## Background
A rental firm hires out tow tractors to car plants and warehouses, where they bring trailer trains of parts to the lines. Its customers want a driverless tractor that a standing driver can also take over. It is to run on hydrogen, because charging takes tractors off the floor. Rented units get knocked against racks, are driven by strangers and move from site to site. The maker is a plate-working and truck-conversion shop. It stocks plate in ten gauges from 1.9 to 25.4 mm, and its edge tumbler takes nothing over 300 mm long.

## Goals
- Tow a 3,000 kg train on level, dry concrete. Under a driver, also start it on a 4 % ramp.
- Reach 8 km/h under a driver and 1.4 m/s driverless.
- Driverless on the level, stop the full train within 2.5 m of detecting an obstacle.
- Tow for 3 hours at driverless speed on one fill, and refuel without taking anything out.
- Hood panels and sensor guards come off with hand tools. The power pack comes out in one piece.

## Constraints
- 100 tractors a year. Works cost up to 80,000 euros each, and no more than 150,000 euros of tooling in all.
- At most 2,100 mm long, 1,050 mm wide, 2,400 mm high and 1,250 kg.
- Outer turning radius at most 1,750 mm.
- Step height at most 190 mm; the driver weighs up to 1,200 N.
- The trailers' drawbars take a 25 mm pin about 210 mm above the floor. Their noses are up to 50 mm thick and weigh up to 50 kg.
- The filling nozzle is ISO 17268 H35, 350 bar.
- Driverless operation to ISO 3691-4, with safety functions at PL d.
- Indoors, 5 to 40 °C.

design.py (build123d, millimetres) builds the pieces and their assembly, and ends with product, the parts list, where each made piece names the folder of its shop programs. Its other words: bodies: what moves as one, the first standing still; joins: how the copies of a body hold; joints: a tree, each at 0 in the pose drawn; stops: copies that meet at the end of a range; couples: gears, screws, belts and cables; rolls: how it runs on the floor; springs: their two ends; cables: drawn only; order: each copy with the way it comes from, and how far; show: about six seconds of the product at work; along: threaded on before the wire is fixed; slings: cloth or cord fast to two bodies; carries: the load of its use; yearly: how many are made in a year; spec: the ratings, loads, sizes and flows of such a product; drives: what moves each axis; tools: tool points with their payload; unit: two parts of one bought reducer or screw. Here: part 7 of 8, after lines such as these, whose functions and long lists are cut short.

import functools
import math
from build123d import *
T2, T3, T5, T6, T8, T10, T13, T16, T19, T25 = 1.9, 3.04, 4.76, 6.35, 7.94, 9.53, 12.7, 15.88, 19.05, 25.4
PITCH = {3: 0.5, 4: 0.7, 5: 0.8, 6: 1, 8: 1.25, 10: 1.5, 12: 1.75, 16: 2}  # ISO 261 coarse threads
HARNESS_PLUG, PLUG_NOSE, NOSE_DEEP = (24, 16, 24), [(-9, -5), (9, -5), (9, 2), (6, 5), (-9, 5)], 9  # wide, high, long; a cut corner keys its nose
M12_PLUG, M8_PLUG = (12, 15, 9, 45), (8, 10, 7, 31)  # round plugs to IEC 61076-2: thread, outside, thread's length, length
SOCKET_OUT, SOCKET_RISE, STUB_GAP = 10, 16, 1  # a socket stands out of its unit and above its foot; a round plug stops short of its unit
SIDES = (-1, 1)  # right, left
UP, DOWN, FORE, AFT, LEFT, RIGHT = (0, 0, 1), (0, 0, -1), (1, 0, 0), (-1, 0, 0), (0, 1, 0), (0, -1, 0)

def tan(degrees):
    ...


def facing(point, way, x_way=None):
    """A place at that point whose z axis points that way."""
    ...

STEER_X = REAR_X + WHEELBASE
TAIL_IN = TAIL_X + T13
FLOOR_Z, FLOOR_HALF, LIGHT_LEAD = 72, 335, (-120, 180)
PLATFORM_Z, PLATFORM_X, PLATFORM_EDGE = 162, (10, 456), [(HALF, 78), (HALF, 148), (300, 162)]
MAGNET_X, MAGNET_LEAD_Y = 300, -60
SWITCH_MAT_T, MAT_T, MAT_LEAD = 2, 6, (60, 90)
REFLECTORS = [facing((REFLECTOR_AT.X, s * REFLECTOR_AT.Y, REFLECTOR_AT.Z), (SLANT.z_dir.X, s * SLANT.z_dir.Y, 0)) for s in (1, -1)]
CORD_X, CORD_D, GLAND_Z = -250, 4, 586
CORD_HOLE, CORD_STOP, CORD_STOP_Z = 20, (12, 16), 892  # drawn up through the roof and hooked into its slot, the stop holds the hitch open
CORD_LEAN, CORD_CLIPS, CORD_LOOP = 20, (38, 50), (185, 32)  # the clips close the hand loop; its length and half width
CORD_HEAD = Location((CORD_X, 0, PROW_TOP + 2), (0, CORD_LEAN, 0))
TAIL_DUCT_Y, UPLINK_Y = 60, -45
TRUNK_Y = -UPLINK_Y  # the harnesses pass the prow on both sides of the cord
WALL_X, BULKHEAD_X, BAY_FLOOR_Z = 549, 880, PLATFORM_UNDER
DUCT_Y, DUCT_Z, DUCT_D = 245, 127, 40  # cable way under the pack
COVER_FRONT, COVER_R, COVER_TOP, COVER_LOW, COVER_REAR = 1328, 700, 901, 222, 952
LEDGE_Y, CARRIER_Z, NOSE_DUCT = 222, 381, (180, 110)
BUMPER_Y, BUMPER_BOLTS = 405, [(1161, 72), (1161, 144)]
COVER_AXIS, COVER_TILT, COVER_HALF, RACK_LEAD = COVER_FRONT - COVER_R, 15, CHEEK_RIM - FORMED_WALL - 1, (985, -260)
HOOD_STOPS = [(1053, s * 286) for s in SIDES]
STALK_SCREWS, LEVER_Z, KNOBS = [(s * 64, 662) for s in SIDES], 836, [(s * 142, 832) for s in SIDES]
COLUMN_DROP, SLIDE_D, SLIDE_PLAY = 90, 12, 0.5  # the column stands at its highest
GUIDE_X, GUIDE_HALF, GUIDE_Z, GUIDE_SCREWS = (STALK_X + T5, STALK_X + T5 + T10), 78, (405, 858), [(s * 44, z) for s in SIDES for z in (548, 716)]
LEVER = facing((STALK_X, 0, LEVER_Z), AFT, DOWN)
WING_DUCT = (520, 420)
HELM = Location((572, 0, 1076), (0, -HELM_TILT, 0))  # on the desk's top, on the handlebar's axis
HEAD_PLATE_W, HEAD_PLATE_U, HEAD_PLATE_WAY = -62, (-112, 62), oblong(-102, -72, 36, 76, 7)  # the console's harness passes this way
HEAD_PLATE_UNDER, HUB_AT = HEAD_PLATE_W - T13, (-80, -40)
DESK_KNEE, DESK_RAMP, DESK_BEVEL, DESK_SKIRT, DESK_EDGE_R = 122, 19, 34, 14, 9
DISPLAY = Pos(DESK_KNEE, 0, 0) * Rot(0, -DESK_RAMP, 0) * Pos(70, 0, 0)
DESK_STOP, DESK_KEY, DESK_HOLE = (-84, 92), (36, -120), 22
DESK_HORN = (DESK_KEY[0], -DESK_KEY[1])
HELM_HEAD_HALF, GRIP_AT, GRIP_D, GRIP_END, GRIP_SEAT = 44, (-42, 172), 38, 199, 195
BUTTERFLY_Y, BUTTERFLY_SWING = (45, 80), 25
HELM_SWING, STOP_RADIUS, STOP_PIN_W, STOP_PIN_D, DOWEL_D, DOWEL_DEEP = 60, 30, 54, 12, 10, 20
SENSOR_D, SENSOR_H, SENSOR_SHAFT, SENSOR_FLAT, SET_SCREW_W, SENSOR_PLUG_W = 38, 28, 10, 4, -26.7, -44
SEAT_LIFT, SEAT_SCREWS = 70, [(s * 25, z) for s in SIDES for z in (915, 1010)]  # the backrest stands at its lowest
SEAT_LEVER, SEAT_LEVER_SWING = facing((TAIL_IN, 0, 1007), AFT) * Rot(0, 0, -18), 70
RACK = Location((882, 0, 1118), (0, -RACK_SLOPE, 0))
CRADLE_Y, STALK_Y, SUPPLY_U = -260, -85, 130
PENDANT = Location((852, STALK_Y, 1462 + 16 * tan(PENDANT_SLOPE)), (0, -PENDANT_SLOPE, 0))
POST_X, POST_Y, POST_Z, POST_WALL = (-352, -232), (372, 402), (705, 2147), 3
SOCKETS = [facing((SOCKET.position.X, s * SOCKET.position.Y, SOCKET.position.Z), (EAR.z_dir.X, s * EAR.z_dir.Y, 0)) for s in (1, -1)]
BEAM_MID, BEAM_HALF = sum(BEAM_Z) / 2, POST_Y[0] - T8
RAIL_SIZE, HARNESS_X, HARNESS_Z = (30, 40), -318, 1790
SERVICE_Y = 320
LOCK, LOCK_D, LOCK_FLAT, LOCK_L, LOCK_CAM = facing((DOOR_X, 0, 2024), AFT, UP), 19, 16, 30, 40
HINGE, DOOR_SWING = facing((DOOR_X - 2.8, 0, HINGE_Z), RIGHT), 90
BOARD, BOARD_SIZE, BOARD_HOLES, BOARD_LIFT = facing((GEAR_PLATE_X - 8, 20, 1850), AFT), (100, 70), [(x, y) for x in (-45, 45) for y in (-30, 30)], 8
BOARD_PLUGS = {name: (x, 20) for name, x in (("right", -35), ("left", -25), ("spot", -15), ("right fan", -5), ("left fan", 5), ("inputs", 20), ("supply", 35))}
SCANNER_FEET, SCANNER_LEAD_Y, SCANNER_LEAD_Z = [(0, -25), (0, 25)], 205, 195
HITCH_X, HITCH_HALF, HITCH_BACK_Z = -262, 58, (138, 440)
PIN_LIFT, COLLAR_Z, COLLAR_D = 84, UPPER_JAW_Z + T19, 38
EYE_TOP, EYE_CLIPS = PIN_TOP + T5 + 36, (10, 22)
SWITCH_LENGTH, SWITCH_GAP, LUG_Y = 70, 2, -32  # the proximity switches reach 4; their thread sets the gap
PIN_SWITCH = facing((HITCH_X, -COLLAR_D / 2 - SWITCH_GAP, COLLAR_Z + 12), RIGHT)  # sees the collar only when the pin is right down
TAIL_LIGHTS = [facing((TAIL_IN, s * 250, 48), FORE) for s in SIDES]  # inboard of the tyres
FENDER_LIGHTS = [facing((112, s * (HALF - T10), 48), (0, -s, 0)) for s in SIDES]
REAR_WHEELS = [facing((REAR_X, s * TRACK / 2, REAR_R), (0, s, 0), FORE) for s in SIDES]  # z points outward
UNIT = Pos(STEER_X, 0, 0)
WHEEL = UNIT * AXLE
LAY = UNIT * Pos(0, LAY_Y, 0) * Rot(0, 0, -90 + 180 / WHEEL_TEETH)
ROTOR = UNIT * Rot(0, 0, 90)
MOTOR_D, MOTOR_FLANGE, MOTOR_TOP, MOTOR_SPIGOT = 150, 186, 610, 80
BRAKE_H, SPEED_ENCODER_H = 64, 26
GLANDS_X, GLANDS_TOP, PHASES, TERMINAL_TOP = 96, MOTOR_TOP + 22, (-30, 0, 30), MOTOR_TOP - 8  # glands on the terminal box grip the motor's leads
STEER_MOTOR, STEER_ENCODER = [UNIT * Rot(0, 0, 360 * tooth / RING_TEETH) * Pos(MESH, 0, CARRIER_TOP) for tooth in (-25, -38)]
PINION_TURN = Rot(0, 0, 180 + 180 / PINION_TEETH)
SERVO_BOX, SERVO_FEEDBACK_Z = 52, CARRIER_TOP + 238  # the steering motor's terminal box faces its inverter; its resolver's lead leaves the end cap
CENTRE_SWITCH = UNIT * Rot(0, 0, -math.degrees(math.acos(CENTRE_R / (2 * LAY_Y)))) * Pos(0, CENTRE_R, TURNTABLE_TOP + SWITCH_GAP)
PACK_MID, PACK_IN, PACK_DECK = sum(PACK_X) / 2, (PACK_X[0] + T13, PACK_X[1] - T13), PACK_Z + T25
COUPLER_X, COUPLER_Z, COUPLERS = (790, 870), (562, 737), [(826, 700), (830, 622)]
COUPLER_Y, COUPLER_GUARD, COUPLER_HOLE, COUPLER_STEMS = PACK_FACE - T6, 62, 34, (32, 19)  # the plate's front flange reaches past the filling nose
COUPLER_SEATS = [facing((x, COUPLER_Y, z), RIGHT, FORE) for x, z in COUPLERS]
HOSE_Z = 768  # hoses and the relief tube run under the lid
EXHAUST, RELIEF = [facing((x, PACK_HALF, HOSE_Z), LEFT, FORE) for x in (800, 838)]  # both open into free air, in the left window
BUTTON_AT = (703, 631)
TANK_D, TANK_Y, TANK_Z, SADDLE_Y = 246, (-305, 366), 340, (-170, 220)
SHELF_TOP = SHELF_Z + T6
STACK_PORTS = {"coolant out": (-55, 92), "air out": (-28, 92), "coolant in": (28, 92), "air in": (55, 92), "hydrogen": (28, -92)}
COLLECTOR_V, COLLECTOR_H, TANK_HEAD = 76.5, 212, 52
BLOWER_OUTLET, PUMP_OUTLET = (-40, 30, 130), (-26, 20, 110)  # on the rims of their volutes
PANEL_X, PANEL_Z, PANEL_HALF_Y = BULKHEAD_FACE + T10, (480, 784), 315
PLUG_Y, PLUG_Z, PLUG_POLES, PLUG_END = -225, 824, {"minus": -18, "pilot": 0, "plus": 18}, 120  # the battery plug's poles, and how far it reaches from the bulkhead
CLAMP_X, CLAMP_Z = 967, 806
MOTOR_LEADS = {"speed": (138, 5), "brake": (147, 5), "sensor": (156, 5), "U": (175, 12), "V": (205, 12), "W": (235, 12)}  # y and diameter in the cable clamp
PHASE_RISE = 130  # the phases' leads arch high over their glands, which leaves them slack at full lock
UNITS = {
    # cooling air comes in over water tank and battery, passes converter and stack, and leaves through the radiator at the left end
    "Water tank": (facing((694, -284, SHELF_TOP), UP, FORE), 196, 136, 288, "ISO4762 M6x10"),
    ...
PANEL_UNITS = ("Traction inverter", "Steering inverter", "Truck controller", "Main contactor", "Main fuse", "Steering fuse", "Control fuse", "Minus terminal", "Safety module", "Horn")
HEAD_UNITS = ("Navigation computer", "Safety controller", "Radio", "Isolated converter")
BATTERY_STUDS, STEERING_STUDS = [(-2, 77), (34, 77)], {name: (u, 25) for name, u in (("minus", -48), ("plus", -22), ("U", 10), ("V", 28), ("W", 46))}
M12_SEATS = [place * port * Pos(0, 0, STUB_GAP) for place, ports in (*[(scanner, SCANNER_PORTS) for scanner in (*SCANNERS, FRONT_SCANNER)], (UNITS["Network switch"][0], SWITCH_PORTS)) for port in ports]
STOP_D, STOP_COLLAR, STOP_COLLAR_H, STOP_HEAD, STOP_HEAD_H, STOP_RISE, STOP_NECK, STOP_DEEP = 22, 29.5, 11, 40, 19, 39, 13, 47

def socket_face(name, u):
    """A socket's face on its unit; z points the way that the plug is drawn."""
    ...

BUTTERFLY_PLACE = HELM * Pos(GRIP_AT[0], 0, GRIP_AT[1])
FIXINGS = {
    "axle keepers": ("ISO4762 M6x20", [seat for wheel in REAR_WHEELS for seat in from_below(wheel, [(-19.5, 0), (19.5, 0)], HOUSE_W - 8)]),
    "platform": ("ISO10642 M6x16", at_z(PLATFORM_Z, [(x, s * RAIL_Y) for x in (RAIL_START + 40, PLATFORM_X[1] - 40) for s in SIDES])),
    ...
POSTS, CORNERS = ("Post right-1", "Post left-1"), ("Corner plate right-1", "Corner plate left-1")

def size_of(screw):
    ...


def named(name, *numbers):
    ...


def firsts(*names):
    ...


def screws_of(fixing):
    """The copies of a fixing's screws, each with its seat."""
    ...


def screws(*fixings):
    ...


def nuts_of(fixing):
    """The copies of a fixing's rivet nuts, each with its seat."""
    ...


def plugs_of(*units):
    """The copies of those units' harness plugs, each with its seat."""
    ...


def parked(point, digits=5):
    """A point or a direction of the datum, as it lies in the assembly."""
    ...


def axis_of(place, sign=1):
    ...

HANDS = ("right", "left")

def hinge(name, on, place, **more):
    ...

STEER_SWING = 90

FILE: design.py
JOINTS = [
    hinge("steering", "frame", UNIT * Pos(0, 0, 360), range=[-STEER_SWING, STEER_SWING]),
    hinge("drive wheel", "steering", WHEEL),
    hinge("lay shaft", "steering", LAY * Pos(0, 0, 240)),
    hinge("rotor", "steering", ROTOR * Pos(0, 0, 480)),
    hinge("steering pinion", "frame", STEER_MOTOR),
    hinge("encoder pinion", "frame", STEER_ENCODER),
    *[hinge(f"{hand} rear wheel", "frame", facing(wheel.position, LEFT)) for hand, wheel in zip(HANDS, REAR_WHEELS)],
    {"name": "column", "type": "slide", "on": "frame", "moves": "column", "at": parked((GUIDE_X[0], 0, LEVER_Z)), "axis": list(UP), "range": [-COLUMN_DROP, 0],
     "after": {"column lever": 180}, "holds_by": ["Steering column-1", "Column guide-1"]},  # the gas spring carries its weight
    {**hinge("column lever", "column", LEVER), "type": "screw", "pitch": PITCH[12], "range": [0, 9 * 360], "comes_out": True},
    # springs in the bought steering sensor and travel switch centre these two when the hand lets go
    hinge("handlebar", "column", HELM, range=[-HELM_SWING, HELM_SWING], holds_by="hand"),
    hinge("butterfly", "handlebar", BUTTERFLY_PLACE * Rot(-90, 0, 0), range=[-BUTTERFLY_SWING, BUTTERFLY_SWING], holds_by="hand"),
    {"name": "hitch pin", "type": "slide", "on": "frame", "moves": "hitch pin", "at": parked((HITCH_X, 0, COLLAR_Z)), "axis": list(UP), "range": [0, PIN_LIFT]},  # the round pin can also turn in its jaws
    {"name": "backrest", "type": "slide", "on": "frame", "moves": "backrest", "at": parked(SEAT_LEVER.position), "axis": list(UP), "range": [0, SEAT_LIFT],
     "after": {"backrest lever": 60}, "holds_by": ["Backrest slider-1", "Backrest post-1"]},
    {**hinge("backrest lever", "backrest", SEAT_LEVER), "type": "screw", "pitch": PITCH[8], "range": [0, SEAT_LEVER_SWING]},
    hinge("door lock", "head door", LOCK, range=[0, 90]),  # turned by its key, which is left off
    hinge("head door", "frame", HINGE, range=[0, DOOR_SWING], after={"door lock": 90}, holds_by=["Lock plug-1", "Lock keeper-1"]),
]

# ---------------------------------------------------------------- order of assembly


def put(copies, way=None, travel=0):
    step = {"put": [copies] if isinstance(copies, str) else copies}
    return {**step, "from": parked(way), "travel": round(travel)} if travel else step


def steer_in(copies, *moves):
    """Several straight moves, each (way, length), from its place outward."""
    return {**put(copies), "path": [parked(Vector(*way) * length) for way, length in moves]}


def pair(right, left, travel):
    return [put(right, RIGHT, travel), put(left, LEFT, travel)]


def along_axes(seats, length, then=()):
    """A step for each way that those copies come from; then: their way further out."""
    ways = {}
    for copy, seat in seats.items():
        ways.setdefault(axis_of(seat), []).append(copy)
    return [steer_in(copies, (way, length), *then) if then else put(copies, way, length) for way, copies in ways.items()]


def drive_in(*fixings, then=()):
    return [step for fixing in fixings for step in along_axes(screws_of(fixing), size_of(FIXINGS[fixing][0])[1] + 3, then)]


def set_nuts(*fixings):
    return along_axes({copy: seat for fixing in fixings for copy, seat in nuts_of(fixing).items()}, 15)


def mount(*names):
    """Bought units, each set on its face and screwed down."""
    return [step for name in names for step in (put(f"{name}-1", axis_of(UNITS[name][0]), 300), *drive_in(name))]


def plug_in(*units, then=()):
    return along_axes(plugs_of(*units), 2 * NOSE_DEEP, then)


def screw_on(*numbers):
    return along_axes({f"M12 plug-{n}": M12_SEATS[n - 1] for n in numbers}, 15)


def group(name, *steps):
    return {"group": name, "steps": list(steps)}


def pinion_on(number, place, fixing):
    return [put(f"Hub key-{number + 1}", Plane(place * PINION_TURN).x_dir, 60), put(f"Steering pinion-{number}", DOWN, 40), put(f"Pinion washer-{number + 1}", DOWN, 20), *drive_in(fixing)]


def rear_wheel(n, out, inward):
    return [
        group(f"rear wheel {n}", put(f"Rear hub-{n}"), put(f"Rear tyre-{n}", out, 100), put([f"Rear bearing inner-{2 * n - 1}", f"Rear bearing outer-{2 * n - 1}"], inward, 30),
              put(f"Middle spacer-{n}", out, 80), put([f"Rear bearing inner-{2 * n}", f"Rear bearing outer-{2 * n}"], out, 30),
              put(f"Inner spacer-{n}", inward, 30), put(f"Outer spacer-{n}", out, 30), put(f"Axle shim-{n}", out, 30)),
        put(f"@rear wheel {n}", DOWN, 280), steer_in(f"Rear axle-{n}", (inward, 180), (UP, 100), (FORE, 250))]


HELM_UP, HELM_DOWN, RACK_UP = axis_of(HELM), axis_of(HELM, -1), axis_of(RACK)

CHASSIS_ORDER = [
    put("Floor plate-1"), put("Tail plate-1", AFT, 60), put([*named("Wheel house", 1, 2), *named("Platform rail", 1, 2)], UP, 800), put(named("Step rib", 1, 2, 3, 4), UP, 800),
    *pair("Fender side-1", "Fender side-2", 60), put(named("Fender", 1, 2), UP, 800),
    *pair("Column right-1", "Column left-1", 450), put("Column roof-1", UP, 250), *pair("Mast pad-1", "Mast pad-2", 100),
    put("Bay wall-1", UP, 100), put("Bay floor-1", FORE, 100), put("Bulkhead-1", FORE, 100), put("Pack guide-1", AFT, 100), *pair("Bay side-1", "Bay side-2", 60), put("Bay top-1", UP, 60), put("Pack stop-1", LEFT, 30),
    put([*named("Carrier ledge", 1, 2), *named("Hood ear", 1, 2)], FORE, 200), put("Nose skirt-1", FORE, 450),
    steer_in(named("Wing boss", 1, 2, 3, 4), (AFT, 50), (UP, 800)), put([*named("Console boss", 1, 2), *named("Guide boss", 1, 2, 3, 4)], AFT, 120), put("Hood boss-5", FORE, 60),
    *pair([*named("Hood boss", 1, 2), *named("Bumper boss", 1, 2)], [*named("Hood boss", 3, 4), *named("Bumper boss", 3, 4)], 100),
    *pair("Side guard right-1", "Side guard left-1", 60),  # the last weld: until now the axles' bores lie open to the reamer
    *set_nuts("column front"), *rear_wheel(1, RIGHT, LEFT), *rear_wheel(2, LEFT, RIGHT), *drive_in("axle keepers", then=[(UP, 100), (FORE, 250)]),
    put("Antistatic strap-1", DOWN, 100), *drive_in("antistatic strap"), *mount("Magnet sensor"),
]
DRIVE_ORDER = [
    group("pinion set", put("Pinion sleeve-1"), put("Pinion bearing cup-1", DOWN, 30), put("Pinion bearing cup-2", UP, 40)),
    group("pinion shaft", put("Bevel pinion-1"), put("Pinion shim-1", UP, 140), put("Pinion bearing cone-1", UP, 140), put("Pinion spacer-1", UP, 120), put("Pinion shim-2", UP, 80)),
    group("case cover", put("Case cover-1"), put("Cup shim-1", RIGHT, 40), put("Wheel bearing cup-2", RIGHT, 40), {"put": ["Cover seal-1"], "in_place": "opened"}),
    group("drive wheel", put("Drive hub-1"), put("Drive tyre-1", RIGHT, 120)),
    group("turntable", put("Turntable-1"), put(firsts("Slewing gear ring", "Slewing inner ring"), UP, 60), put(named("Sealing ring", 1, 2), DOWN, 20), *drive_in("slewing ring below", "slewing ring in oil")),
    group("traction motor", put(firsts("Motor stator", "Motor rotor")), put("Motor key-1", LEFT, 120), put("Motor pinion-1", DOWN, 40), put("Pinion washer-1", DOWN, 20), *drive_in("motor pinion")),
    group("steering motor", put(firsts("Steering motor case", "Steering motor shaft")), *pinion_on(1, STEER_MOTOR, "steering pinion")),
    group("steering encoder", put(firsts("Steering encoder case", "Steering encoder shaft")), *pinion_on(2, STEER_ENCODER, "encoder pinion")),
    group("lay shaft", put("@pinion set"), put("@pinion shaft", DOWN, 140), put("Pinion bearing cone-2", UP, 80)),
    group("drive unit", put("Gear case-1"), put("Shaft seal-1", LEFT, 180), put("Wheel bearing cup-1", LEFT, 180), put("Wheel shaft-1", RIGHT, 250), put("Wheel bearing cone-1", LEFT, 180),
          put("Crown spacer-1", LEFT, 160), put("Crown shim-1", LEFT, 100), put("@lay shaft", UP, 180), *drive_in("sleeve"), steer_in("Lay key-1", (Plane(LAY).x_dir, 5), (UP, 80)), put("Lay gear-1", UP, 80), put("Lay nut-1", UP, 40),
          steer_in("Crown key-1", (FORE, 10), (LEFT, 100)), put("Crown wheel-1", LEFT, 100), put("Wheel bearing cone-2", LEFT, 60), put("Shaft end washer-1", LEFT, 60), *drive_in("wheel shaft end"),
          put("@case cover", LEFT, 80), *drive_in("case cover"), put("Oil plug-1", LEFT, 50), put(["Oil plug-2", "Breather-1"], AFT, 30), put("@drive wheel", RIGHT, 160), *drive_in("wheel"),
          put(named("Case dowel", 1, 2), UP, 30), put("@turntable", UP, 60), *drive_in("turntable"), put("Carrier-1", UP, 60), *drive_in("slewing ring above"), put("@traction motor", UP, 140),
          put(named("Sealing ring", 3, 4, 5, 6), UP, 300), *drive_in("traction motor"),
          put("Hub key-1", LEFT, 260), put(firsts("Brake body", "Brake disc"), UP, 100), *drive_in("brake"), put("Speed encoder-1", UP, 50), *drive_in("speed encoder"),
          put("@steering motor", UP, 380), put("@steering encoder", UP, 380), *drive_in("steering motor", "steering encoder"), put("Proximity switch-2", UP, 380), put("Switch nut-2", UP, 320)),
    steer_in("@drive unit", (UP, 300), (FORE, 500)), *drive_in("carrier"),
    group("controller panel", put("Controller panel-1"), *mount(*PANEL_UNITS)),
    steer_in("@controller panel", (FORE, 61), (UP, 500)), *drive_in("controller panel"), *plug_in(*PANEL_UNITS, then=[(FORE, 70), (UP, 500)]),
    steer_in("Cable clamp-1", (FORE, 70), (UP, 200)), *drive_in("Cable clamp"),
]
PACK_ORDER = [
    steer_in(named("Runner", 1, 2), (UP, 20), (RIGHT, 850)), *drive_in("runners"), steer_in("Battery socket-1", (AFT, 40), (UP, 200)), *drive_in("Battery socket", then=[(AFT, 100), (UP, 200)]),
    group("couplers", put("Coupler plate-1"), put(firsts("Fuel receptacle", "Water coupling"), RIGHT, 80), put(named("Coupler nut", 1, 2), LEFT, 40)),
    group("pack", put("Pack base-1"), put(named("Pack wall", 1, 2), UP, 60), put([*firsts("Pack end", "Pack frame"), *named("Tank saddle", 1, 2), *named("Shelf ledge", 1, 2, 3, 4)], UP, 620),
          put(["Hydrogen tank-1", *named("Tank liner", 1, 2)], UP, 620), put(named("Tank clamp", 1, 2), UP, 480), *drive_in("tank clamps"), put("Pack shelf-1", UP, 320), *drive_in("pack shelf"),
          *mount("Water tank", "Coolant pump", "Air blower", "Fuel cell stack", "Pack converter", "Buffer battery", "Radiator"),
          put("Pack face-1", RIGHT, 40), *drive_in("pack face"), put("@couplers", RIGHT, 60), *drive_in("coupler plate"), put("Pack button-1", RIGHT, 60), put(firsts("Exhaust outlet", "Relief outlet"), LEFT, 30),
          put("Pack lid-1", UP, 40), *drive_in("pack lid"), put("Lid trim-1", UP, 20)),
    put("@pack", RIGHT, 850), put(named("Pack washer", 1, 2), FORE, 20), *drive_in("pack lock"), steer_in("Battery plug-1", (AFT, 40), (UP, 200)),
]
TAIL_ORDER = [
    put("Junction box-1", FORE, 250), *drive_in("junction box"), put("Network switch-1", FORE, 300), *drive_in("Network switch", then=[(FORE, 250)]), *screw_on(7, 8, 9, 10, 11),
    put("Backrest post-1", UP, 350), *drive_in("backrest post", then=[(FORE, 200)]), put("Backrest slider-1", UP, 240), put("Backrest lever-1", AFT, 30), put("Backrest cap-1", UP, 40),
    put(named("Backrest sleeve", 1, 2, 3, 4), FORE, 30), put("Backrest shell-1", FORE, 200), *drive_in("backrest shell"), put("Backrest cushion-1", FORE, 100),
    *[put(f"Reflector-{n}", axis_of(place), 30) for n, place in enumerate(REFLECTORS, 1)], *drive_in("reflectors"),
    steer_in(named("Floor light", 1, 2), (FORE, 2), (DOWN, 60)), put(named("Floor light", 3, 4), DOWN, 60), *drive_in("tail lights", "fender lights"),
    group("hitch", put("Hitch back-1"), put(named("Hitch jaw", 1, 2), AFT, 60), put("Switch lug-1", RIGHT, 30)),
    put("@hitch", AFT, 150), *drive_in("hitch"), steer_in("Hitch pin-1", (UP, 110), (AFT, 100)), put("Hitch spring-1", UP, 250), put("Pin guide-1", UP, 90), *drive_in("pin guide"),
    put("Proximity switch-1", RIGHT, 40), put("Switch nut-1", RIGHT, 70), steer_in("Guard back-1", (AFT, 10), (UP, 60), (AFT, 200)), put("Hitch guard-1", AFT, 180), *drive_in("hitch guard"),
    put("Hitch handle-1", UP, 20), put("Eye bolt-1", UP, 30), put(named("Rope clip", 3, 4), AFT, 80), put(["Cord stop-1", *named("Rope clip", 1, 2)], UP, 300),
    put(["Cable gland-1", *named("Tail grommet", 1, 2)], AFT, 30),
    put(named("Stop block", 1, 2), AFT, 150), *drive_in("stop blocks"),
    put(firsts("Scanner guard right", "Scanner guard left"), AFT, 200), *drive_in("scanner guards"), put(firsts("Scanner tray right", "Scanner tray left"), AFT, 250), *drive_in("scanner trays"),
    *pair(["Scanner base-1", "Scanner optics-1"], ["Scanner base-2", "Scanner optics-2"], 180), *drive_in("corner scanners"), *screw_on(1, 2, 3, 4),
]
CONSOLE_ORDER = [
    *[step for n, hand in enumerate(HANDS, 1) for step in (group(f"{hand} wing", put(f"Wing {hand}-1"), put(f"Wing cap-{n}", UP, 20)), steer_in(f"@{hand} wing", (AFT, 45), (UP, 900)))],
    *drive_in("wings"), put("Wing grommet-1", RIGHT, 20),
    group("column guide", put("Column guide-1"), put("Strut foot-1", FORE, 30), put(firsts("Strut tube", "Strut rod"), UP, 450), put("Slider-1", UP, 220), put(named("Slide sleeve", 1, 2), AFT, 20)),
    put("@column guide", AFT, 120), *drive_in("column guide"), put("Knee panel-1", AFT, 120), *drive_in("knee panel", then=[(AFT, 150)]), put(named("Knob", 1, 2), AFT, 60),
    put("Platform-1", UP, 200), *drive_in("platform"), put("Switch mat-1", UP, 150), put("Mat-1", UP, 150), put("Column front-1", UP, 130), *drive_in("column front"),
    put(named("Lid spacer", 1, 2, 3, 4), UP, 40), put("Bay lid-1", UP, 100), put("Lid hatch-1", UP, 30),
    group("helm", put("Helm housing-1"), put(named("Stop dowel", 1, 2), HELM_UP, 30), put(["Helm bearing inner-1", "Helm bearing outer-1"], HELM_DOWN, 70), put(["Helm bearing inner-2", "Helm bearing outer-2"], HELM_UP, 40),
          put("Helm shaft-1", HELM_UP, 100), put("Stop pin-1", Plane(HELM).x_dir, 80), {"put": ["Circlip-1"], "in_place": "opened"}),
    group("desk top", put("Desk top-1"), put(named("Insert", 1, 2, 3, 4), HELM_DOWN, 60), put("Display-1", axis_of(HELM * DISPLAY), 60), *drive_in("display")),
    group("steering column", put("Steering column-1"), put("Steering column back-1", FORE, 40), put("Head plate-1", HELM_UP, 40),
          put(firsts("Steering sensor case", "Steering sensor shaft"), HELM_UP, 40), *drive_in("steering sensor"), put("Sensor plug-1", RIGHT, 80), put("@helm", HELM_UP, 80), *drive_in("helm housing"), put("Set screw-1", LEFT, 40),
          *mount("Console hub"), *plug_in("Console hub", then=[(HELM_UP, 150)]), put("Desk tub-1", HELM_UP, 220), put("@desk top", HELM_UP, 220), *drive_in("desk")),
    put("@steering column", AFT, 120), *drive_in("steering column", then=[(AFT, 150)]), put("Clamping lever-1", AFT, 60),
    group("yoke", put("Yoke-1"), put("Grip bar-1", LEFT, 210), put(firsts("Travel switch case", "Travel switch shaft"), LEFT, 200), *drive_in("travel switch")), put("@yoke", RIGHT, 240), *drive_in("yoke"),
    group("right shell", put("Handlebar right-1"), put(named("Insert", 5, 6, 7, 8, 9), LEFT, 40)),
    put("@right shell", RIGHT, 300), put("Handlebar left-1", LEFT, 250), *drive_in("handlebar clamp", "handlebar ties", then=[(LEFT, 200)]),
    put(firsts("Desk stop", "Key switch", "Horn button"), HELM_UP, 300), put("Butterfly left-1", LEFT, 160), put("Link rod-1", RIGHT, 260), put("Butterfly right-1", RIGHT, 160), *drive_in("butterflies"),
    *pair("Grip right-1", "Grip left-1", 180), *pair("Large washer-3", "Large washer-4", 20), *drive_in("grips"),
]
HOOD_ORDER = [
    group("nose cover", put("Nose cover-1"), *pair("Cover band-1", "Cover band-2", 20), put("Cover grommet-1", UP, 20),
          put([*named("Stop body", 3, 4), *named("Stop head", 3, 4)], UP, 60), put(named("Stop nut", 3, 4), DOWN, 50), put(named("Stop contacts", 3, 4), DOWN, 50)),
    put("@nose cover", FORE, 400), put(named("Large washer", 1, 2), UP, 20), put("Cheek washer-5", FORE, 20), *drive_in("cover top", "cover front"),
    *pair("Cheek right-1", "Cheek left-1", 100), *pair(named("Cheek washer", 1, 2), named("Cheek washer", 3, 4), 20), *drive_in("cheeks"),
    group("bumper", put("Bumper-1"), put("Bumper top-1", UP, 40), put("Bumper shelf-1", DOWN, 200), steer_in(["Scanner base-3", "Scanner optics-3"], (LEFT, 150), (DOWN, 180)), *drive_in("front scanner"), *screw_on(5, 6),
          put(named("Floor light", 5, 6), DOWN, 40), *drive_in("bumper lights", "bumper threads")),
    put("@bumper", FORE, 300), *drive_in("bumper"),
    put(named("Arm foot", 1, 2), UP, 100), *drive_in("arm feet"), *pair("Rack arm-1", "Rack arm-2", 60), *drive_in("arms"),
    group("lower bar", put("Lower bar-1"), put("Bar collar-2", RIGHT, 280), put("Bar collar-1", RIGHT, 40)), put("@lower bar", UP, 260), put("Upper bar-1", UP, 260), *drive_in("rack bars"),
    group("rack plate", put("Rack plate-1"), *mount("Terminal supply"), put(firsts("Cradle", "Hand terminal"), RACK_UP, 60), *drive_in("cradle")),
    put("@rack plate", RACK_UP, 150), *drive_in("rack plate"), *plug_in("Terminal supply"),
    group("pendant", put("Pendant arm-1"), put("Pendant-1", axis_of(PENDANT, -1), 60), *drive_in("pendant")), put("@pendant", UP, 200), *drive_in("pendant arm"),
]
UNDER_THE_CORNERS = (AFT, 80), (DOWN, 115), (AFT, 200)
MAST_ORDER = [
    group("head door", put("Head door-1"), put("Stay lug-1", FORE, 30), *set_nuts("hinge on door"), put("Lock barrel-1", AFT, 60), put("Lock nut-1", FORE, 50)),
    group("head box", put("Head skin-1"), *pair("Head side-1", "Head side-2", 40), put("Gear plate-1", AFT, 250), put([*firsts("Head sill", "Lock keeper"), *CORNERS], AFT, 80),
          steer_in(named("Plate grommet", 1, 2), *UNDER_THE_CORNERS), put("Antenna-1", UP, 30), steer_in("Switch nut-3", (DOWN, 190), (AFT, 200)),
          *set_nuts("head floor", "side lamps", "vents", "door lamps", *HEAD_UNITS, "stay on box"),
          steer_in(firsts(*HEAD_UNITS[:2]), *UNDER_THE_CORNERS), *drive_in(*HEAD_UNITS[:2]), *mount(*HEAD_UNITS[2:]),
          *plug_in(*HEAD_UNITS[:2], then=[(AFT, 30), *UNDER_THE_CORNERS]), *plug_in(*HEAD_UNITS[2:], then=[(AFT, 250)]),
          put(named("Board spacer", 1, 2, 3, 4), AFT, 220), put("Lamp driver board-1", AFT, 220), *drive_in("lamp board"),
          put([*named("Filter fan", 1, 2), *named("Amber lamp", 1, 2)], AFT, 50), *drive_in("vents", "door lamps"),
          *pair(["Stop body-1", "Stop head-1", "Amber lamp-3"], ["Stop body-2", "Stop head-2", "Amber lamp-4"], 70), put("Stop nut-1", LEFT, 60), put("Stop nut-2", RIGHT, 60), put("Stop contacts-1", LEFT, 60), put("Stop contacts-2", RIGHT, 60), *drive_in("side lamps")),
    group("mast", put("Crossbeam-1"), *pair("Mast foot right-1", "Mast foot left-1", 60), *pair("Post right-1", "Post left-1", 60), put("Top rail-1", UP, 80), put(named("Post cap", 1, 2), UP, 20), put([*named("Beam grommet", 1, 2, 3), "Trunk grommet-1"], FORE, 20),
          *set_nuts("post covers rear", "post covers side", "head brackets", "head box", "spot lamp", "beam cover", "beam hatch"),
          put("Beam cover-1", AFT, 90), *drive_in("beam cover"), put("Beam hatch-1", AFT, 20), *drive_in("beam hatch", "foot threads"),
          put("Head bracket-1", LEFT, 60), put("Head bracket-2", RIGHT, 60), *drive_in("head brackets"), put("Spot lamp-1", LEFT, 60), *drive_in("spot lamp", then=[(LEFT, 150), (AFT, 150)]),
          put("@head box", FORE, 300), put(named("Head shim", 1, 2, 3, 4), AFT, 120), steer_in("Post grommet-1", (LEFT, 60), (AFT, 150)),
          steer_in(screws("head box")[:2], (LEFT, 200), (AFT, 150)), steer_in(screws("head box")[2:], (RIGHT, 200), (AFT, 150)),
          put("Door stay-1", AFT, 250), *drive_in("stay on box", then=[(AFT, 100), (RIGHT, 60), (AFT, 150)]), put("@head door", AFT, 100), put(firsts("Fixed leaf", "Moving leaf"), AFT, 30), *drive_in("hinge on sill", "hinge on door"),
          *drive_in("stay on door", then=[(FORE, 80), (RIGHT, 100), (DOWN, 260)]), steer_in("Lock plug-1", (FORE, 70), (DOWN, 380)), put("Head floor-1", DOWN, 20), *drive_in("head floor")),
    put(named("Prow grommet", 1, 2), AFT, 20), put("@mast", AFT, 400), put(named("Mast shim", 1, 2), DOWN, 130), *pair(named("Mast washer", 1, 2), named("Mast washer", 3, 4), 80), *drive_in("mast"),
    *pair("Post cover right-1", "Post cover left-1", 100), *drive_in("post covers rear", "post covers side"),
    *set_nuts("service sockets"), *[put(f"Service socket-{n}", axis_of(place), 50) for n, place in enumerate(SOCKETS, 1)], *drive_in("service sockets"),
    *pair(named("Hole plug", 1, 2), named("Hole plug", 3, 4), 20),
]

# ---------------------------------------------------------------- cables and hoses


def cable(d, *runs, finish="black rubber"):
    """Straight runs with bends of 3.6 diameters. A run is a list of corners on the frame, or a body and its corners; between two runs the cable hangs free."""
    through = []
    for run in runs:
        body, corners = run if isinstance(run, tuple) else ("frame", run)
        corners = [Vector(corner) for corner in corners]
        legs = [b - a for a, b in zip(corners, corners[1:])]
        need = [0, *(3.6 * d * tan(a.get_angle(b) / 2) for a, b in zip(legs, legs[1:])), 0]
        room = [1, *(min(1, leg.length / (a + b + 0.01)) for leg, a, b in zip(legs, need, need[1:])), 1]
        reach = [length * min(room[k:k + 2]) for k, length in enumerate(need)]
        for k, leg in enumerate(legs):
            way = leg.normalized()
            ends = corners[k] + way * reach[k], corners[k + 1] - way * reach[k + 1]
            through += [[body, parked(end, 1), parked(way, 3)] for end in (ends if (ends[1] - ends[0]).length > d / 2 else ends[k == len(legs) - 1:][:1])]
    return {"d": d, "finish": finish, "through": through}


def on(place, *points):
    return [(place * Pos(*point)).position for point in points]


def stud(name, u, v, lead=46):
    place, _, _, high, _ = UNITS[name]
    return on(place, (u, v, high + 12), (u, v, high + 12 + lead))


def socket(name, u, lead=24):
    """A lead leaves the back of its harness plug."""
    return on(UNITS[name][0] * socket_face(name, u), (0, 0, HARNESS_PLUG[2]), (0, 0, HARNESS_PLUG[2] + lead))


def m12_lead(seat, lead=24):
    return on(seat, (0, 0, M12_PLUG[3]), (0, 0, M12_PLUG[3] + lead))


def bridge(start, end, axis, level):
    """From one terminal's lead to another's, across at that level."""
    def at(point):
        return [level if k == axis else v for k, v in enumerate(point)]

    straight = [abs(tuple(a - b)[axis]) > 1 for a, b in (map(Vector, start), map(Vector, end))]
    return [*start[:2 - straight[0]], at(start[1]), at(end[1]), *end[:2 - straight[1]][::-1]]


def port(name):
    return stud("Fuel cell stack", *STACK_PORTS[name])


def nozzle(name, end):
    return on(UNITS[name][0], end, (*end[:2], end[2] + 30))


def from_controller(u, z, *corners):
    top = socket("Truck controller", u)[0]
    return [top, (top.X, top.Y, z), *corners]


def from_junction(x, y, *corners):
    return [(x, y, 528), (x, y, 470), *corners]


def from_hub(u, v, *corners):
    return on(HELM, (u, v, HUB_TOP), (u, v, -18), *corners)


def from_board(plug, *corners):
    return [*on(BOARD, (*BOARD_PLUGS[plug], 1.6), (*BOARD_PLUGS[plug], 110)), *corners]


def over_the_motor(name, start, x, y, z, finish="black rubber", rise=20):
    """Up through the bulkhead's clamp, then in a free loop down to the drive unit, on which it stands upright for rise. Half a metre of a phase's lead shares the steering's twist."""
    at, d = MOTOR_LEADS[name]
    crest, end = Vector(CLAMP_X, at, CLAMP_Z + 60), Vector(STEER_X + x, y, z)
    return cable(d, [*start, crest, crest + Vector(end.X - crest.X, end.Y - crest.Y).normalized() * 55], ("steering", [end + Vector(0, 0, rise), end]), finish=finish)


def from_module(y, z, *corners):
    """From the safety module's upper or lower terminal strip, up or down to z."""
    place, _, wide, _, _ = UNITS["Safety module"]
    start = (place * Pos(y - place.position.Y, math.copysign(wide / 2 + 10, z - place.position.Z), 16)).position
    return [start, (start.X, start.Y, z), *corners]


def from_plug(pole, d, end_x, *corners, finish):
    """From the battery socket's foot, through the bulkhead."""
    return cable(d, [*[(x, PLUG_Y + PLUG_POLES[pole], PLUG_Z) for x in (BULKHEAD_X, end_x)], *corners], finish=finish)


def to_plug(pole, d, start, x, y, finish):
    """Up from the battery, and over the pack's lid in a loop that lets the plug be drawn and laid aside."""
    at = PLUG_Y + PLUG_POLES[pole]
    return cable(d, [start, (start.X, start.Y, PLUG_Z), (x, y, PLUG_Z), (x, at, PLUG_Z), (BULKHEAD_X - PLUG_END, at, PLUG_Z)], finish=finish)


def from_converter(z, *corners):
    """Along the pack's front wall, to its right end."""
    return [(847, 5, z), *corners]


def to_scanner(side, aside):
    """Through the tail plate to a corner scanner's plug; its two leads lie side by side."""
    y, (back, turn) = side * SCANNER_LEAD_Y - aside, m12_lead(M12_SEATS[2 * (side > 0) + (aside > 0)])
    return [(-140, y, SCANNER_LEAD_Z), (turn.X, y, SCANNER_LEAD_Z), (turn.X, turn.Y, SCANNER_LEAD_Z), turn, back]


def to_front_scanner(k, lead, *corners):
    """Across the bumper, ahead of its shelf, to one of the front scanner's plugs."""
    back, turn = m12_lead(M12_SEATS[4 + k], lead)
    return [*corners, (turn.X, *corners[-1][1:]), turn, back]


def up_the_post(x, y, rise, *corners):
    """Along the crossbeam, up the right post at y, and into the head box."""
    return [(x, y, BEAM_MID - rise), (x, y, HARNESS_Z + rise), *corners]


PLUS, MINUS, PHASE, STEEL_TUBE, HOSE, SIGNAL = "red rubber", "black rubber", "orange rubber", "stainless steel", "blue rubber", "grey rubber"
SAFE, DATA = "yellow rubber", "green rubber"
COLLECTORS = on(UNITS["Fuel cell stack"][0], *[(14, s * COLLECTOR_V, COLLECTOR_H) for s in SIDES])
CONVERTER_STUDS = on(UNITS["Pack converter"][0], *[(u, 46, COLLECTOR_H) for u in (-16.5, 50)])
MODULE_FACE, CONTROLLER_FACE = [PANEL_X + UNITS[name][3] for name in ("Safety module", "Truck controller")]
BATTERY_ENDS = [stud("Buffer battery", *at)[0] for at in BATTERY_STUDS]
SERVO_X, SERVO_Y, _ = STEER_MOTOR.position
HUB_TOP = HEAD_PLATE_W + UNITS["Console hub"][3]
WIRE_X, POST_MID = -274, -sum(POST_Y) / 2  # the head box's leads run in this plane; the middle of the right post
NOSE_WAY = [(1200, 250), (1230, NOSE_DUCT[0])]

# Rails, all from the pack (stack 2.6 kW, 110 A, through its converter to the 25.6 V battery, 460 A peak). The pack's button opens the battery's own contactor; the plug is pulled by hand, through the lid's hatch.
#   power 24 V, 50 mm2: battery, plug, fuse 355 A, contactor, traction inverter (450 A peak); the minus goes back by the minus terminal
#   steering 24 V, 6 mm2: main fuse, fuse 50 A, steering inverter. It lies ahead of the contactor, so the tractor steers until it stands
#   control 24 V: main fuse, fuse 15 A, truck controller with its fused outputs, safety module, horn, console, junction box, head box
#   isolated 24 V 8 A: converter, navigation computer, network switch, magnet sensor, radio, lamp driver board; 12 V 2.5 A: terminal supply, cradle
# Traction motor: three phases and a sensor lead from the traction inverter. Steering motor: three phases and its resolver's lead from the steering inverter.
# Set-points: the handlebar's angle and the travel switch come from the console hub, the navigation computer's by the main harness; both go by CAN to the truck controller,
#   which has a CAN lead to each inverter. The safety module reads the wheel's angle from the steering encoder, passes it to the truck controller, and stops the tractor if it strays from the set-point.
#   The truck controller slows the drive wheel in curves: full speed to 15 degrees of steering, falling evenly to 1.6 m/s at 45 and beyond. The safety module watches this by the two encoders.
# Stop circuit, two channels throughout. Desk stop, hood stops, front scanner, speed encoder, steering encoder and the pack's pilot line each have their own lead to the safety module.
#   Head stops end on the safety controller; corner scanners, mat and hitch switch reach it by the cores of the main harness, through the passive junction box. The safety bus joins controller and module.
#   The module alone feeds the contactor's coil and the brake, and both inverters' torque-off inputs: a stop cuts traction and drops the brake at once, and cuts the steering at standstill.
#   The pilot line opens while a nozzle is on the receptacle, on a hydrogen alarm and when the plug is drawn; a stop shuts the tank's valve by it. Its CAN pair reports fuel, water and battery.
# Navigation: the magnet sensor and the scans of all three scanners go by the network switch to the navigation computer, which corrects gyro and encoders by them. The radio's antenna stands on the roof.
# Centre switch, bumper lights, horn (by its button, and before each driverless start): truck controller. Steering sensor, travel switch, key switch, horn button, display: console hub. Floor lights: junction box.
# Amber lamps, spot lamp, filter fans: lamp driver board. Blower, pump, fan, tank valve, purge valve, cell monitor, water level, nozzle sensor, pack button, battery contactor: pack converter.
# Gas: the stack's air and purge gas pass condenser and water tank to the exhaust outlet; the tank's thermal relief has its own tube to the relief outlet. A fill of 0.62 kg makes 5.6 L of water.
# A lead with several cores is one cable; hoses, hydrogen tubes and the hitch's pull cord are listed with them. Ties and the conduit in the chassis' ducts are left off
CABLES = [
    # fuel cell pack: power
    cable(9, [COLLECTORS[0], CONVERTER_STUDS[0]], finish=MINUS),
    cable(9, [COLLECTORS[1], *[(730, end.Y, end.Z) for end in (COLLECTORS[1], CONVERTER_STUDS[1])], CONVERTER_STUDS[1]], finish=PLUS),
    *[cable(d, [(x, 5, z), (x, -12, z)], finish=colour) for d, x, z, colour in ((9, 795, 700, MINUS), (9, 820, 700, PLUS), (5, 808, 640, SIGNAL))],
    to_plug("minus", 12, BATTERY_ENDS[0], 625, -110, MINUS),
    to_plug("plus", 12, BATTERY_ENDS[1], 660, -130, PLUS),
    to_plug("pilot", 5, Vector(735, BATTERY_ENDS[0].Y, SHELF_TOP + UNITS["Buffer battery"][3]), 642, -120, SIGNAL),
    # hydrogen: filling, feed and relief
    cable(6, [*on(COUPLER_SEATS[0], (0, 0, -COUPLER_STEMS[0]), (0, 0, -56)), (COUPLERS[0][0], COUPLER_Y + 56, TANK_Z), (PACK_MID + 30, COUPLER_Y + 56, TANK_Z)], finish=STEEL_TUBE),
    cable(6, [(PACK_MID, -335, TANK_Z + 30), (PACK_MID, -335, 440), (820, -312, 440), (820, -312, 745), (820, -20, 745), (port("hydrogen")[0].X, port("hydrogen")[0].Y, 745), port("hydrogen")[0]], finish=STEEL_TUBE),
    cable(10, [(PACK_MID + 21, -345, TANK_Z + 21), (832, -285, 425), (832, -285, HOSE_Z), (RELIEF.position.X, -215, HOSE_Z), *on(RELIEF, (0, 0, -T13))], finish=STEEL_TUBE),
    # air, exhaust, coolant and water
    cable(11, bridge(nozzle("Air blower", BLOWER_OUTLET), port("air in"), 2, 748)),
    *[cable(d, [port(name)[0], (port(name)[0].X, port(name)[0].Y, HOSE_Z), (port(name)[0].X, 308, HOSE_Z)], finish=colour) for name, d, colour in (("coolant out", 10, HOSE), ("air out", 16, MINUS))],
    cable(16, [(678, 308, HOSE_Z + 4), (678, -259, HOSE_Z + 4)]),
    cable(16, [(768, -259, HOSE_Z), (768, -245, HOSE_Z), (EXHAUST.position.X, -178, HOSE_Z), *on(EXHAUST, (0, 0, -T13))]),
    cable(10, bridge(nozzle("Coolant pump", PUMP_OUTLET), port("coolant in"), 2, 748), finish=HOSE),
    cable(9, on(UNITS["Coolant pump"][0], (0, 48, 154), (0, 0, 154), (0, 0, UNITS["Coolant pump"][3])), finish=HOSE),  # from the radiator into the pump's eye
    cable(8, [(792, -338, COUPLERS[1][1]), (COUPLERS[1][0], -338, COUPLERS[1][1]), *on(COUPLER_SEATS[1], (0, 0, -COUPLER_STEMS[1]))], finish=HOSE),
    # the pack's controls: blower, cell monitor, fan, pump, nozzle sensor, button, water level, tank valve
    *[cable(d, way, finish=SIGNAL) for d, way in (
        (5, [(814, 145, 540), (814, 191, 540)]),
        (5, [(777, 135, 600), (741, 135, 600)]),
        (5, [(800, 145, 700), (800, 255, 700), (770, 285, 700), (770, 308, 700)]),
        (4, [(840, 145, 685), (840, 280, 685), (826, 283, 530), (826, 306, 530)]),
        (4, from_converter(700, (847, -352, 700), (COUPLERS[0][0] + 8, -367, 700))),
        (4, from_converter(680, (847, -359, 672), (760, -359, 650), (BUTTON_AT[0] + 9, -367, BUTTON_AT[1] + 6))),
        (4, from_converter(660, (847, -232, 660), (792, -232, 660))),
        (4, from_converter(640, (847, -235, 640), (822, -260, 590), (822, -260, 464), (PACK_MID, -352, 464), (PACK_MID, -352, TANK_Z + 30))))],
    # under the hood: power
    from_plug("plus", 12, 1001, *stud("Main fuse", -20, 0, 64)[::-1], finish=PLUS),
    from_plug("minus", 12, 985, *stud("Minus terminal", -15, 0, 48)[::-1], finish=MINUS),
    cable(12, bridge(stud("Main fuse", 20, 0), stud("Main contactor", -15, 0), 0, 1007), finish=PLUS),
    cable(12, bridge(stud("Main contactor", 15, 0), stud("Traction inverter", -80, 45), 0, 1007), finish=PLUS),
    cable(12, [stud("Minus terminal", 15, 0)[0], (CLAMP_X, -140, 795), (CLAMP_X, 65, 795), stud("Traction inverter", -50, 45)[0]], finish=MINUS),
    cable(6, bridge(stud("Main fuse", 20, 0), stud("Steering fuse", 15, 0), 0, 964), finish=PLUS),
    cable(6, bridge(stud("Steering fuse", -15, 0), stud("Steering inverter", *STEERING_STUDS["plus"]), 0, 976), finish=PLUS),
    cable(6, bridge(stud("Minus terminal", 15, 0), stud("Steering inverter", *STEERING_STUDS["minus"]), 0, 981), finish=MINUS),
    *[cable(6, [start, (SERVO_X - SERVO_BOX, start.Y, start.Z)], finish=PHASE) for phase in "UVW" for start, _ in [stud("Steering inverter", *STEERING_STUDS[phase])]],
    cable(5, [*socket("Steering inverter", -28), (1005, -233, 457), (1005, -233, SERVO_FEEDBACK_Z), (1005, SERVO_Y, SERVO_FEEDBACK_Z), (SERVO_X - 30, SERVO_Y, SERVO_FEEDBACK_Z)], finish=SIGNAL),
    *[over_the_motor(name, [stud("Traction inverter", u, 45)[0], (CLAMP_X, MOTOR_LEADS[name][0], CLAMP_Z - 22)], GLANDS_X, y, GLANDS_TOP, PHASE, PHASE_RISE) for name, u, y in zip("UVW", (0, 30, 60), PHASES)],
    over_the_motor("sensor", [(x, MOTOR_LEADS["sensor"][0], 720) for x in (PANEL_X + UNITS["Traction inverter"][3], CLAMP_X)], GLANDS_X, -52, TERMINAL_TOP, SIGNAL),
    cable(6, bridge(stud("Steering fuse", 15, 0), stud("Control fuse", -15, 0), 0, 957), finish=PLUS),
    cable(6, [*stud("Control fuse", 15, 0, 24), (PANEL_X + 58, 158, 570), (CONTROLLER_FACE, 158, 570)], finish=PLUS),
    cable(6, [*stud("Traction inverter", -50, 45, 24), (985, 166, 588), (CONTROLLER_FACE, 166, 588)], finish=MINUS),
    # safety module: brake, speed encoder, contactor coil, torque off for traction and for steering, truck controller, steering encoder, pack, hood stops, front scanner
    *[over_the_motor(name, [(MODULE_FACE, 25, z), (CLAMP_X, 25, z), (CLAMP_X, MOTOR_LEADS[name][0], z)], *end) for name, z, end in (
        ("brake", 520, (48, -30, MOTOR_TOP + BRAKE_H)), ("speed", 530, (0, 0, MOTOR_TOP + BRAKE_H + SPEED_ENCODER_H, SAFE)))],
    cable(4, from_module(UNITS["Main contactor"][0].position.Y, socket("Main contactor", 0)[0].Z), finish=SAFE),
    cable(5, from_module(26, 572, *socket("Traction inverter", -86)[::-1]), finish=SAFE),
    cable(5, from_module(-72, 457, (909, -122, 457), *socket("Steering inverter", 28)[::-1]), finish=SAFE),
    cable(5, from_module(28, 457, (915, 70, 457), (915, 110, 438), *from_controller(-50, 438)[::-1]), finish=SIGNAL),
    cable(5, from_module(-40, 428, STEER_ENCODER.position + Vector(-10.5, 27, 28)), finish=SAFE),
    from_plug("pilot", 5, 915, (915, PLUG_Y, 790), (915, -174, 760), (915, -174, 613), *from_module(-10, 613)[::-1], finish=SAFE),
    cable(5, from_module(-56, 444, (904, -120, 444), (904, -250, 444), (HOOD_STOPS[0][0] - 5, HOOD_STOPS[0][1], 444), (HOOD_STOPS[0][0] - 5, HOOD_STOPS[0][1], COVER_TOP - STOP_DEEP)), finish=SAFE),
    cable(5, [(HOOD_STOPS[0][0] + 5, HOOD_STOPS[0][1], COVER_TOP - STOP_DEEP), (HOOD_STOPS[0][0] + 5, HOOD_STOPS[0][1], 800), (1215, -190, 780), (1250, 0, 780), (1215, 190, 780), (HOOD_STOPS[1][0] + 5, HOOD_STOPS[1][1], 800),
              (HOOD_STOPS[1][0] + 5, HOOD_STOPS[1][1], COVER_TOP - STOP_DEEP)], finish=SAFE),
    cable(5, [(MODULE_FACE, 25, 500), (960, 25, 500), (965, 110, 440), (1030, 280, 440), (1030, 280, 118), *to_front_scanner(1, 18, *[(x, y, 118) for x, y in NOSE_WAY])], finish=SAFE),
    # truck controller: set-points to traction and steering inverter, horn, centre switch, bumper lights, accessory rack
    cable(5, from_controller(-62, 454, *socket("Traction inverter", -60, 142)[::-1]), finish=SIGNAL),
    cable(5, from_controller(-28, 414, (915, -55, 414), (908, -122, 424), *socket("Steering inverter", 0, 57)[::-1]), finish=SIGNAL),
    cable(4, [(CONTROLLER_FACE, 182, 602), (954, 182, 602), (954, 50, 610), (930, -10, 672), (930, -195, 672)], finish=SIGNAL),
    cable(4, from_controller(-8, 455, (1000, 200, 455), *on(CENTRE_SWITCH, (0, 0, 110), (0, 0, SWITCH_LENGTH))), finish=SIGNAL),
    *[cable(5, from_controller(u, z, (x, 280, z), (x, 280, low), *[(*at, low) for at in NOSE_WAY], *[(*at, low) for at in turn], (1320, s * 300, 42), (1320, s * (BUMPER_Y - T6 - 14), 42)))
      for s, u, x, z, low, turn in ((-1, 8, 1000, 412, 102, [(1283, NOSE_DUCT[0]), (1283, -100)]), (1, 0, 1014, 424, 108, [(1305, NOSE_DUCT[0])]))],
    *[cable(7, [*socket("Terminal supply", 4 * s, 30), *[(RACK_LEAD[0], RACK_LEAD[1] + 4 * s, z) for z in (1000, 866 + 4 * s)], *[(RACK_LEAD[0], 50 + 4 * s, z) for z in (866 + 4 * s, 552 + 4 * s)], (RACK_LEAD[0], 204 - 4 * s, 552 + 4 * s), (CONTROLLER_FACE, 204 - 4 * s, 552 + 4 * s)])
      for s in SIDES],

    cable(4, on(RACK, (SUPPLY_U, CRADLE_Y + 50, -10), (SUPPLY_U, CRADLE_Y + 92, -10), (SUPPLY_U, CRADLE_Y + 92, 50), (30, CRADLE_Y + 92, 50), (30, CRADLE_Y, 70), (62, CRADLE_Y, 70))),
    # console: its harness, and the desk stop's own lead
    cable(10, from_controller(28, 430, (975, 296, 430), (975, DUCT_Y + 9, DUCT_Z), (WING_DUCT[0], DUCT_Y + 9, DUCT_Z), (WING_DUCT[0], DUCT_Y, WING_DUCT[1]), (WING_DUCT[0], 170, WING_DUCT[1])),
          ("column", [(518, 24, 530), (518, 24, 700), (505, 30, 860), *on(HELM, (-90, 58, -120)), *socket("Console hub", 0, 36)[::-1]])),
    cable(5, from_module(16, 444, (902, 70, 444), (902, 264, 444), (902, 264, 300), (912, DUCT_Y + 7, DUCT_Z + 12), (530, DUCT_Y + 7, DUCT_Z + 12), (530, DUCT_Y, WING_DUCT[1] - 6), (530, 170, WING_DUCT[1] - 6)),
          ("column", [(522, -20, 505), (522, -20, 700), (505, -20, 860), *on(HELM, (-97, 44, -100), (-97, 44, -18), (DESK_STOP[0], DESK_STOP[1] - 26, -18), (DESK_STOP[0], DESK_STOP[1] - 11, -18))]), finish=SAFE),
    *[cable(d, ("column", way), finish=SIGNAL) for d, way in (
        *[(4, from_hub(*start, (-55, s * 95, -18), (u, s * 95, -18), (u, v - s * 11, -18))) for s, start, (u, v) in zip(SIDES, ((-80, -62), (-88, -18)), (DESK_KEY, DESK_HORN))],
        (4, on(HELM, *[(u, v, SENSOR_PLUG_W) for u, v in ((HUB_AT[0], -68), (HUB_AT[0], -86), (0, -86), (0, -SENSOR_D / 2 - STUB_GAP - M8_PLUG[3]))])),
        (5, [*from_hub(-72, -47, (20, -47, -18), (DESK_KNEE, -47, -30)), *on(HELM * DISPLAY, (0, -47, -42), (0, -47, -22))]))],
    # the travel switch's lead rises beside the helm's housing, and crosses to the handlebar in a free loop inside the pedestal: 82 long, between ends that are 66 apart at full lock
    cable(5, ("column", from_hub(-72, -18, (-38.5, 18, -18), (-38.5, 18, 52), (-38, -3, 52))), ("handlebar", on(HELM, (-40, -3, 104), (-42, 16, 104), (-54, 14, GRIP_AT[1] - 13))), finish=SIGNAL),
    # to the tail
    cable(12, from_controller(56, 400, (945, 273, 300), (945, DUCT_Y - 9, DUCT_Z), (800, DUCT_Y - 9, DUCT_Z), (640, TAIL_DUCT_Y, DUCT_Z), (0, TAIL_DUCT_Y, DUCT_Z), (-135, 82, DUCT_Z), (-135, 82, 528))),
    cable(5, from_junction(-128, 97, (-100, 100, 440), (-100, 100, DUCT_Z), (*MAT_LEAD, DUCT_Z), (*MAT_LEAD, PLATFORM_Z)), finish=SIGNAL),
    *[cable(6, from_junction(-150, 130 + 10 * s, (-132, s * SCANNER_LEAD_Y + 3.5 * s, 450), *to_scanner(s, -3.5 * s))) for s in SIDES],
    *[cable(4, from_junction(-130 + dx / 2, 130 + 10 * s, (LIGHT_LEAD[0] + dx, s * LIGHT_LEAD[1], 380), (LIGHT_LEAD[0] + dx, s * LIGHT_LEAD[1], 48), *way))
      for s, tail, fender in zip(SIDES, TAIL_LIGHTS, FENDER_LIGHTS) for dx, way in ((-4, on(tail, (0, 0, 34), (0, 0, 14))), (4, on(fender, (0, 0, 190), (0, 0, 14))))],
    cable(6, [(TAIL_IN + 45, 110, GLAND_Z), (-95, 110, GLAND_Z), (-95, 0, GLAND_Z), (-240, 0, GLAND_Z), (-194, -62, GLAND_Z - 30), (-196, -135, 515), (HITCH_X, -118, 430), *on(PIN_SWITCH, (0, 0, SWITCH_LENGTH + 27), (0, 0, SWITCH_LENGTH))]),
    # navigation: the two corner scanners, the front scanner and the magnet sensor, to the network switch
    *[cable(5, [*m12_lead(seat, 20), (-140, s * (SCANNER_LEAD_Y - 3.5), 245), *to_scanner(s, 3.5 * s)], finish=DATA) for s, seat in zip(SIDES, (M12_SEATS[6], M12_SEATS[9]))],
    cable(5, [*m12_lead(M12_SEATS[8], 165), (0, TAIL_DUCT_Y, DUCT_Z - 13), (640, TAIL_DUCT_Y, DUCT_Z - 13), (800, DUCT_Y, DUCT_Z - 13), (950, DUCT_Y, DUCT_Z - 13), (NOSE_WAY[0][0] - 7, 246, 113),
              *to_front_scanner(0, 25, (NOSE_WAY[1][0] - 5, NOSE_DUCT[0] - 7, 113))], finish=DATA),
    cable(5, [*m12_lead(M12_SEATS[7], 154), (MAGNET_X, MAGNET_LEAD_Y, 125), (MAGNET_X, MAGNET_LEAD_Y, FLOOR_Z)], finish=DATA),
    # the hitch's pull cord rises with the pin, and ends in a hand loop behind the backrest
    cable(CORD_D, ("hitch pin", [(HITCH_X, 0, EYE_TOP), (HITCH_X, 0, EYE_TOP + 40), (CORD_X, 0, 860), (CORD_X, 0, CORD_STOP_Z + CORD_STOP[1] / 2)]), finish="steel"),
    cable(CORD_D, ("hitch pin", [(HITCH_X, CORD_D, EYE_TOP), (HITCH_X, CORD_D, EYE_TOP + 40), (HITCH_X, 22, EYE_TOP + 120)]), finish="steel"),  # its tail comes back through the eye's clips
    cable(CORD_D, ("hitch pin", [(CORD_X, 0, CORD_STOP_Z + CORD_STOP[1] / 2), CORD_HEAD.position,  # the same rope runs on from its stop
                                 *on(CORD_HEAD, *[(0, v, w) for v, w in ((0, CORD_CLIPS[1] + 12), (-CORD_LOOP[1], CORD_LOOP[0] - 35), (CORD_D / 2, CORD_LOOP[0]), (CORD_LOOP[1] + CORD_D, CORD_LOOP[0] - 35),
                                                                         (CORD_D, CORD_CLIPS[1] + 12), (CORD_D, CORD_CLIPS[0] - 8))])]), finish="steel"),
    # up the mast: main harness, safety bus, the network's uplink and the service sockets
    cable(12, [(-145, 110, 618), (-145, 110, BEAM_MID), (-235, TRUNK_Y + 5, BEAM_MID), (HARNESS_X - 8, TRUNK_Y + 5, BEAM_MID), *up_the_post(HARNESS_X - 8, POST_MID - 5, 7, (HARNESS_X - 8, -300, HARNESS_Z + 7), (WIRE_X, -300, 2116)),
               *socket("Safety controller", -60, 46)[::-1]]),
    cable(7, from_module(4, 430, (902, 70, 430), (902, 250, 430), (902, 250, 300), (914, DUCT_Y - 7, DUCT_Z + 12), (800, DUCT_Y - 7, DUCT_Z + 12), (640, TAIL_DUCT_Y, DUCT_Z + 12), (-70, TAIL_DUCT_Y, DUCT_Z + 12), (-70, 70, 760), (-150, 75, BEAM_MID),
                         (-235, TRUNK_Y - 7, BEAM_MID), (HARNESS_X + 5, TRUNK_Y - 7, BEAM_MID), *up_the_post(HARNESS_X + 3, POST_MID - 5, 7, (HARNESS_X + 3, -280, HARNESS_Z + 7), (WIRE_X + 14, -270, 2100)),
                         (WIRE_X + 14, -164, 2100), *socket("Safety controller", -14, 30)[::-1]), finish=SAFE),
    cable(5, [*m12_lead(M12_SEATS[10], 409), (-235, UPLINK_Y, BEAM_MID), (HARNESS_X + 11, UPLINK_Y, BEAM_MID), *up_the_post(HARNESS_X + 11, POST_MID - 5, 3, (HARNESS_X + 11, -250, HARNESS_Z + 3), (WIRE_X - 14, 149, 1950)),
              (WIRE_X - 14, 149, 2122), *socket("Navigation computer", -21, 37)[::-1]], finish=DATA),
    *[cable(4, [*on(place, (0, 0, -10), (0, 0, -42)), (-250, s * 335, BEAM_MID), (-270, s * SERVICE_Y, BEAM_MID), (x, s * SERVICE_Y, BEAM_MID + 2), (x, s * SERVICE_Y - 30, BEAM_MID + 11),
                *up_the_post(x, POST_MID + 3, -6, (x, -330, HARNESS_Z - 6), (WIRE_X - 22 + 3 * s, 60, 1920), (WIRE_X - 22 + 3 * s, 100 + 6 * s, 2109)), *socket("Navigation computer", -70 + 6 * s)[::-1]], finish=DATA)
      for s, place, x in zip(SIDES, SOCKETS, (HARNESS_X + 7, HARNESS_X + 2))],
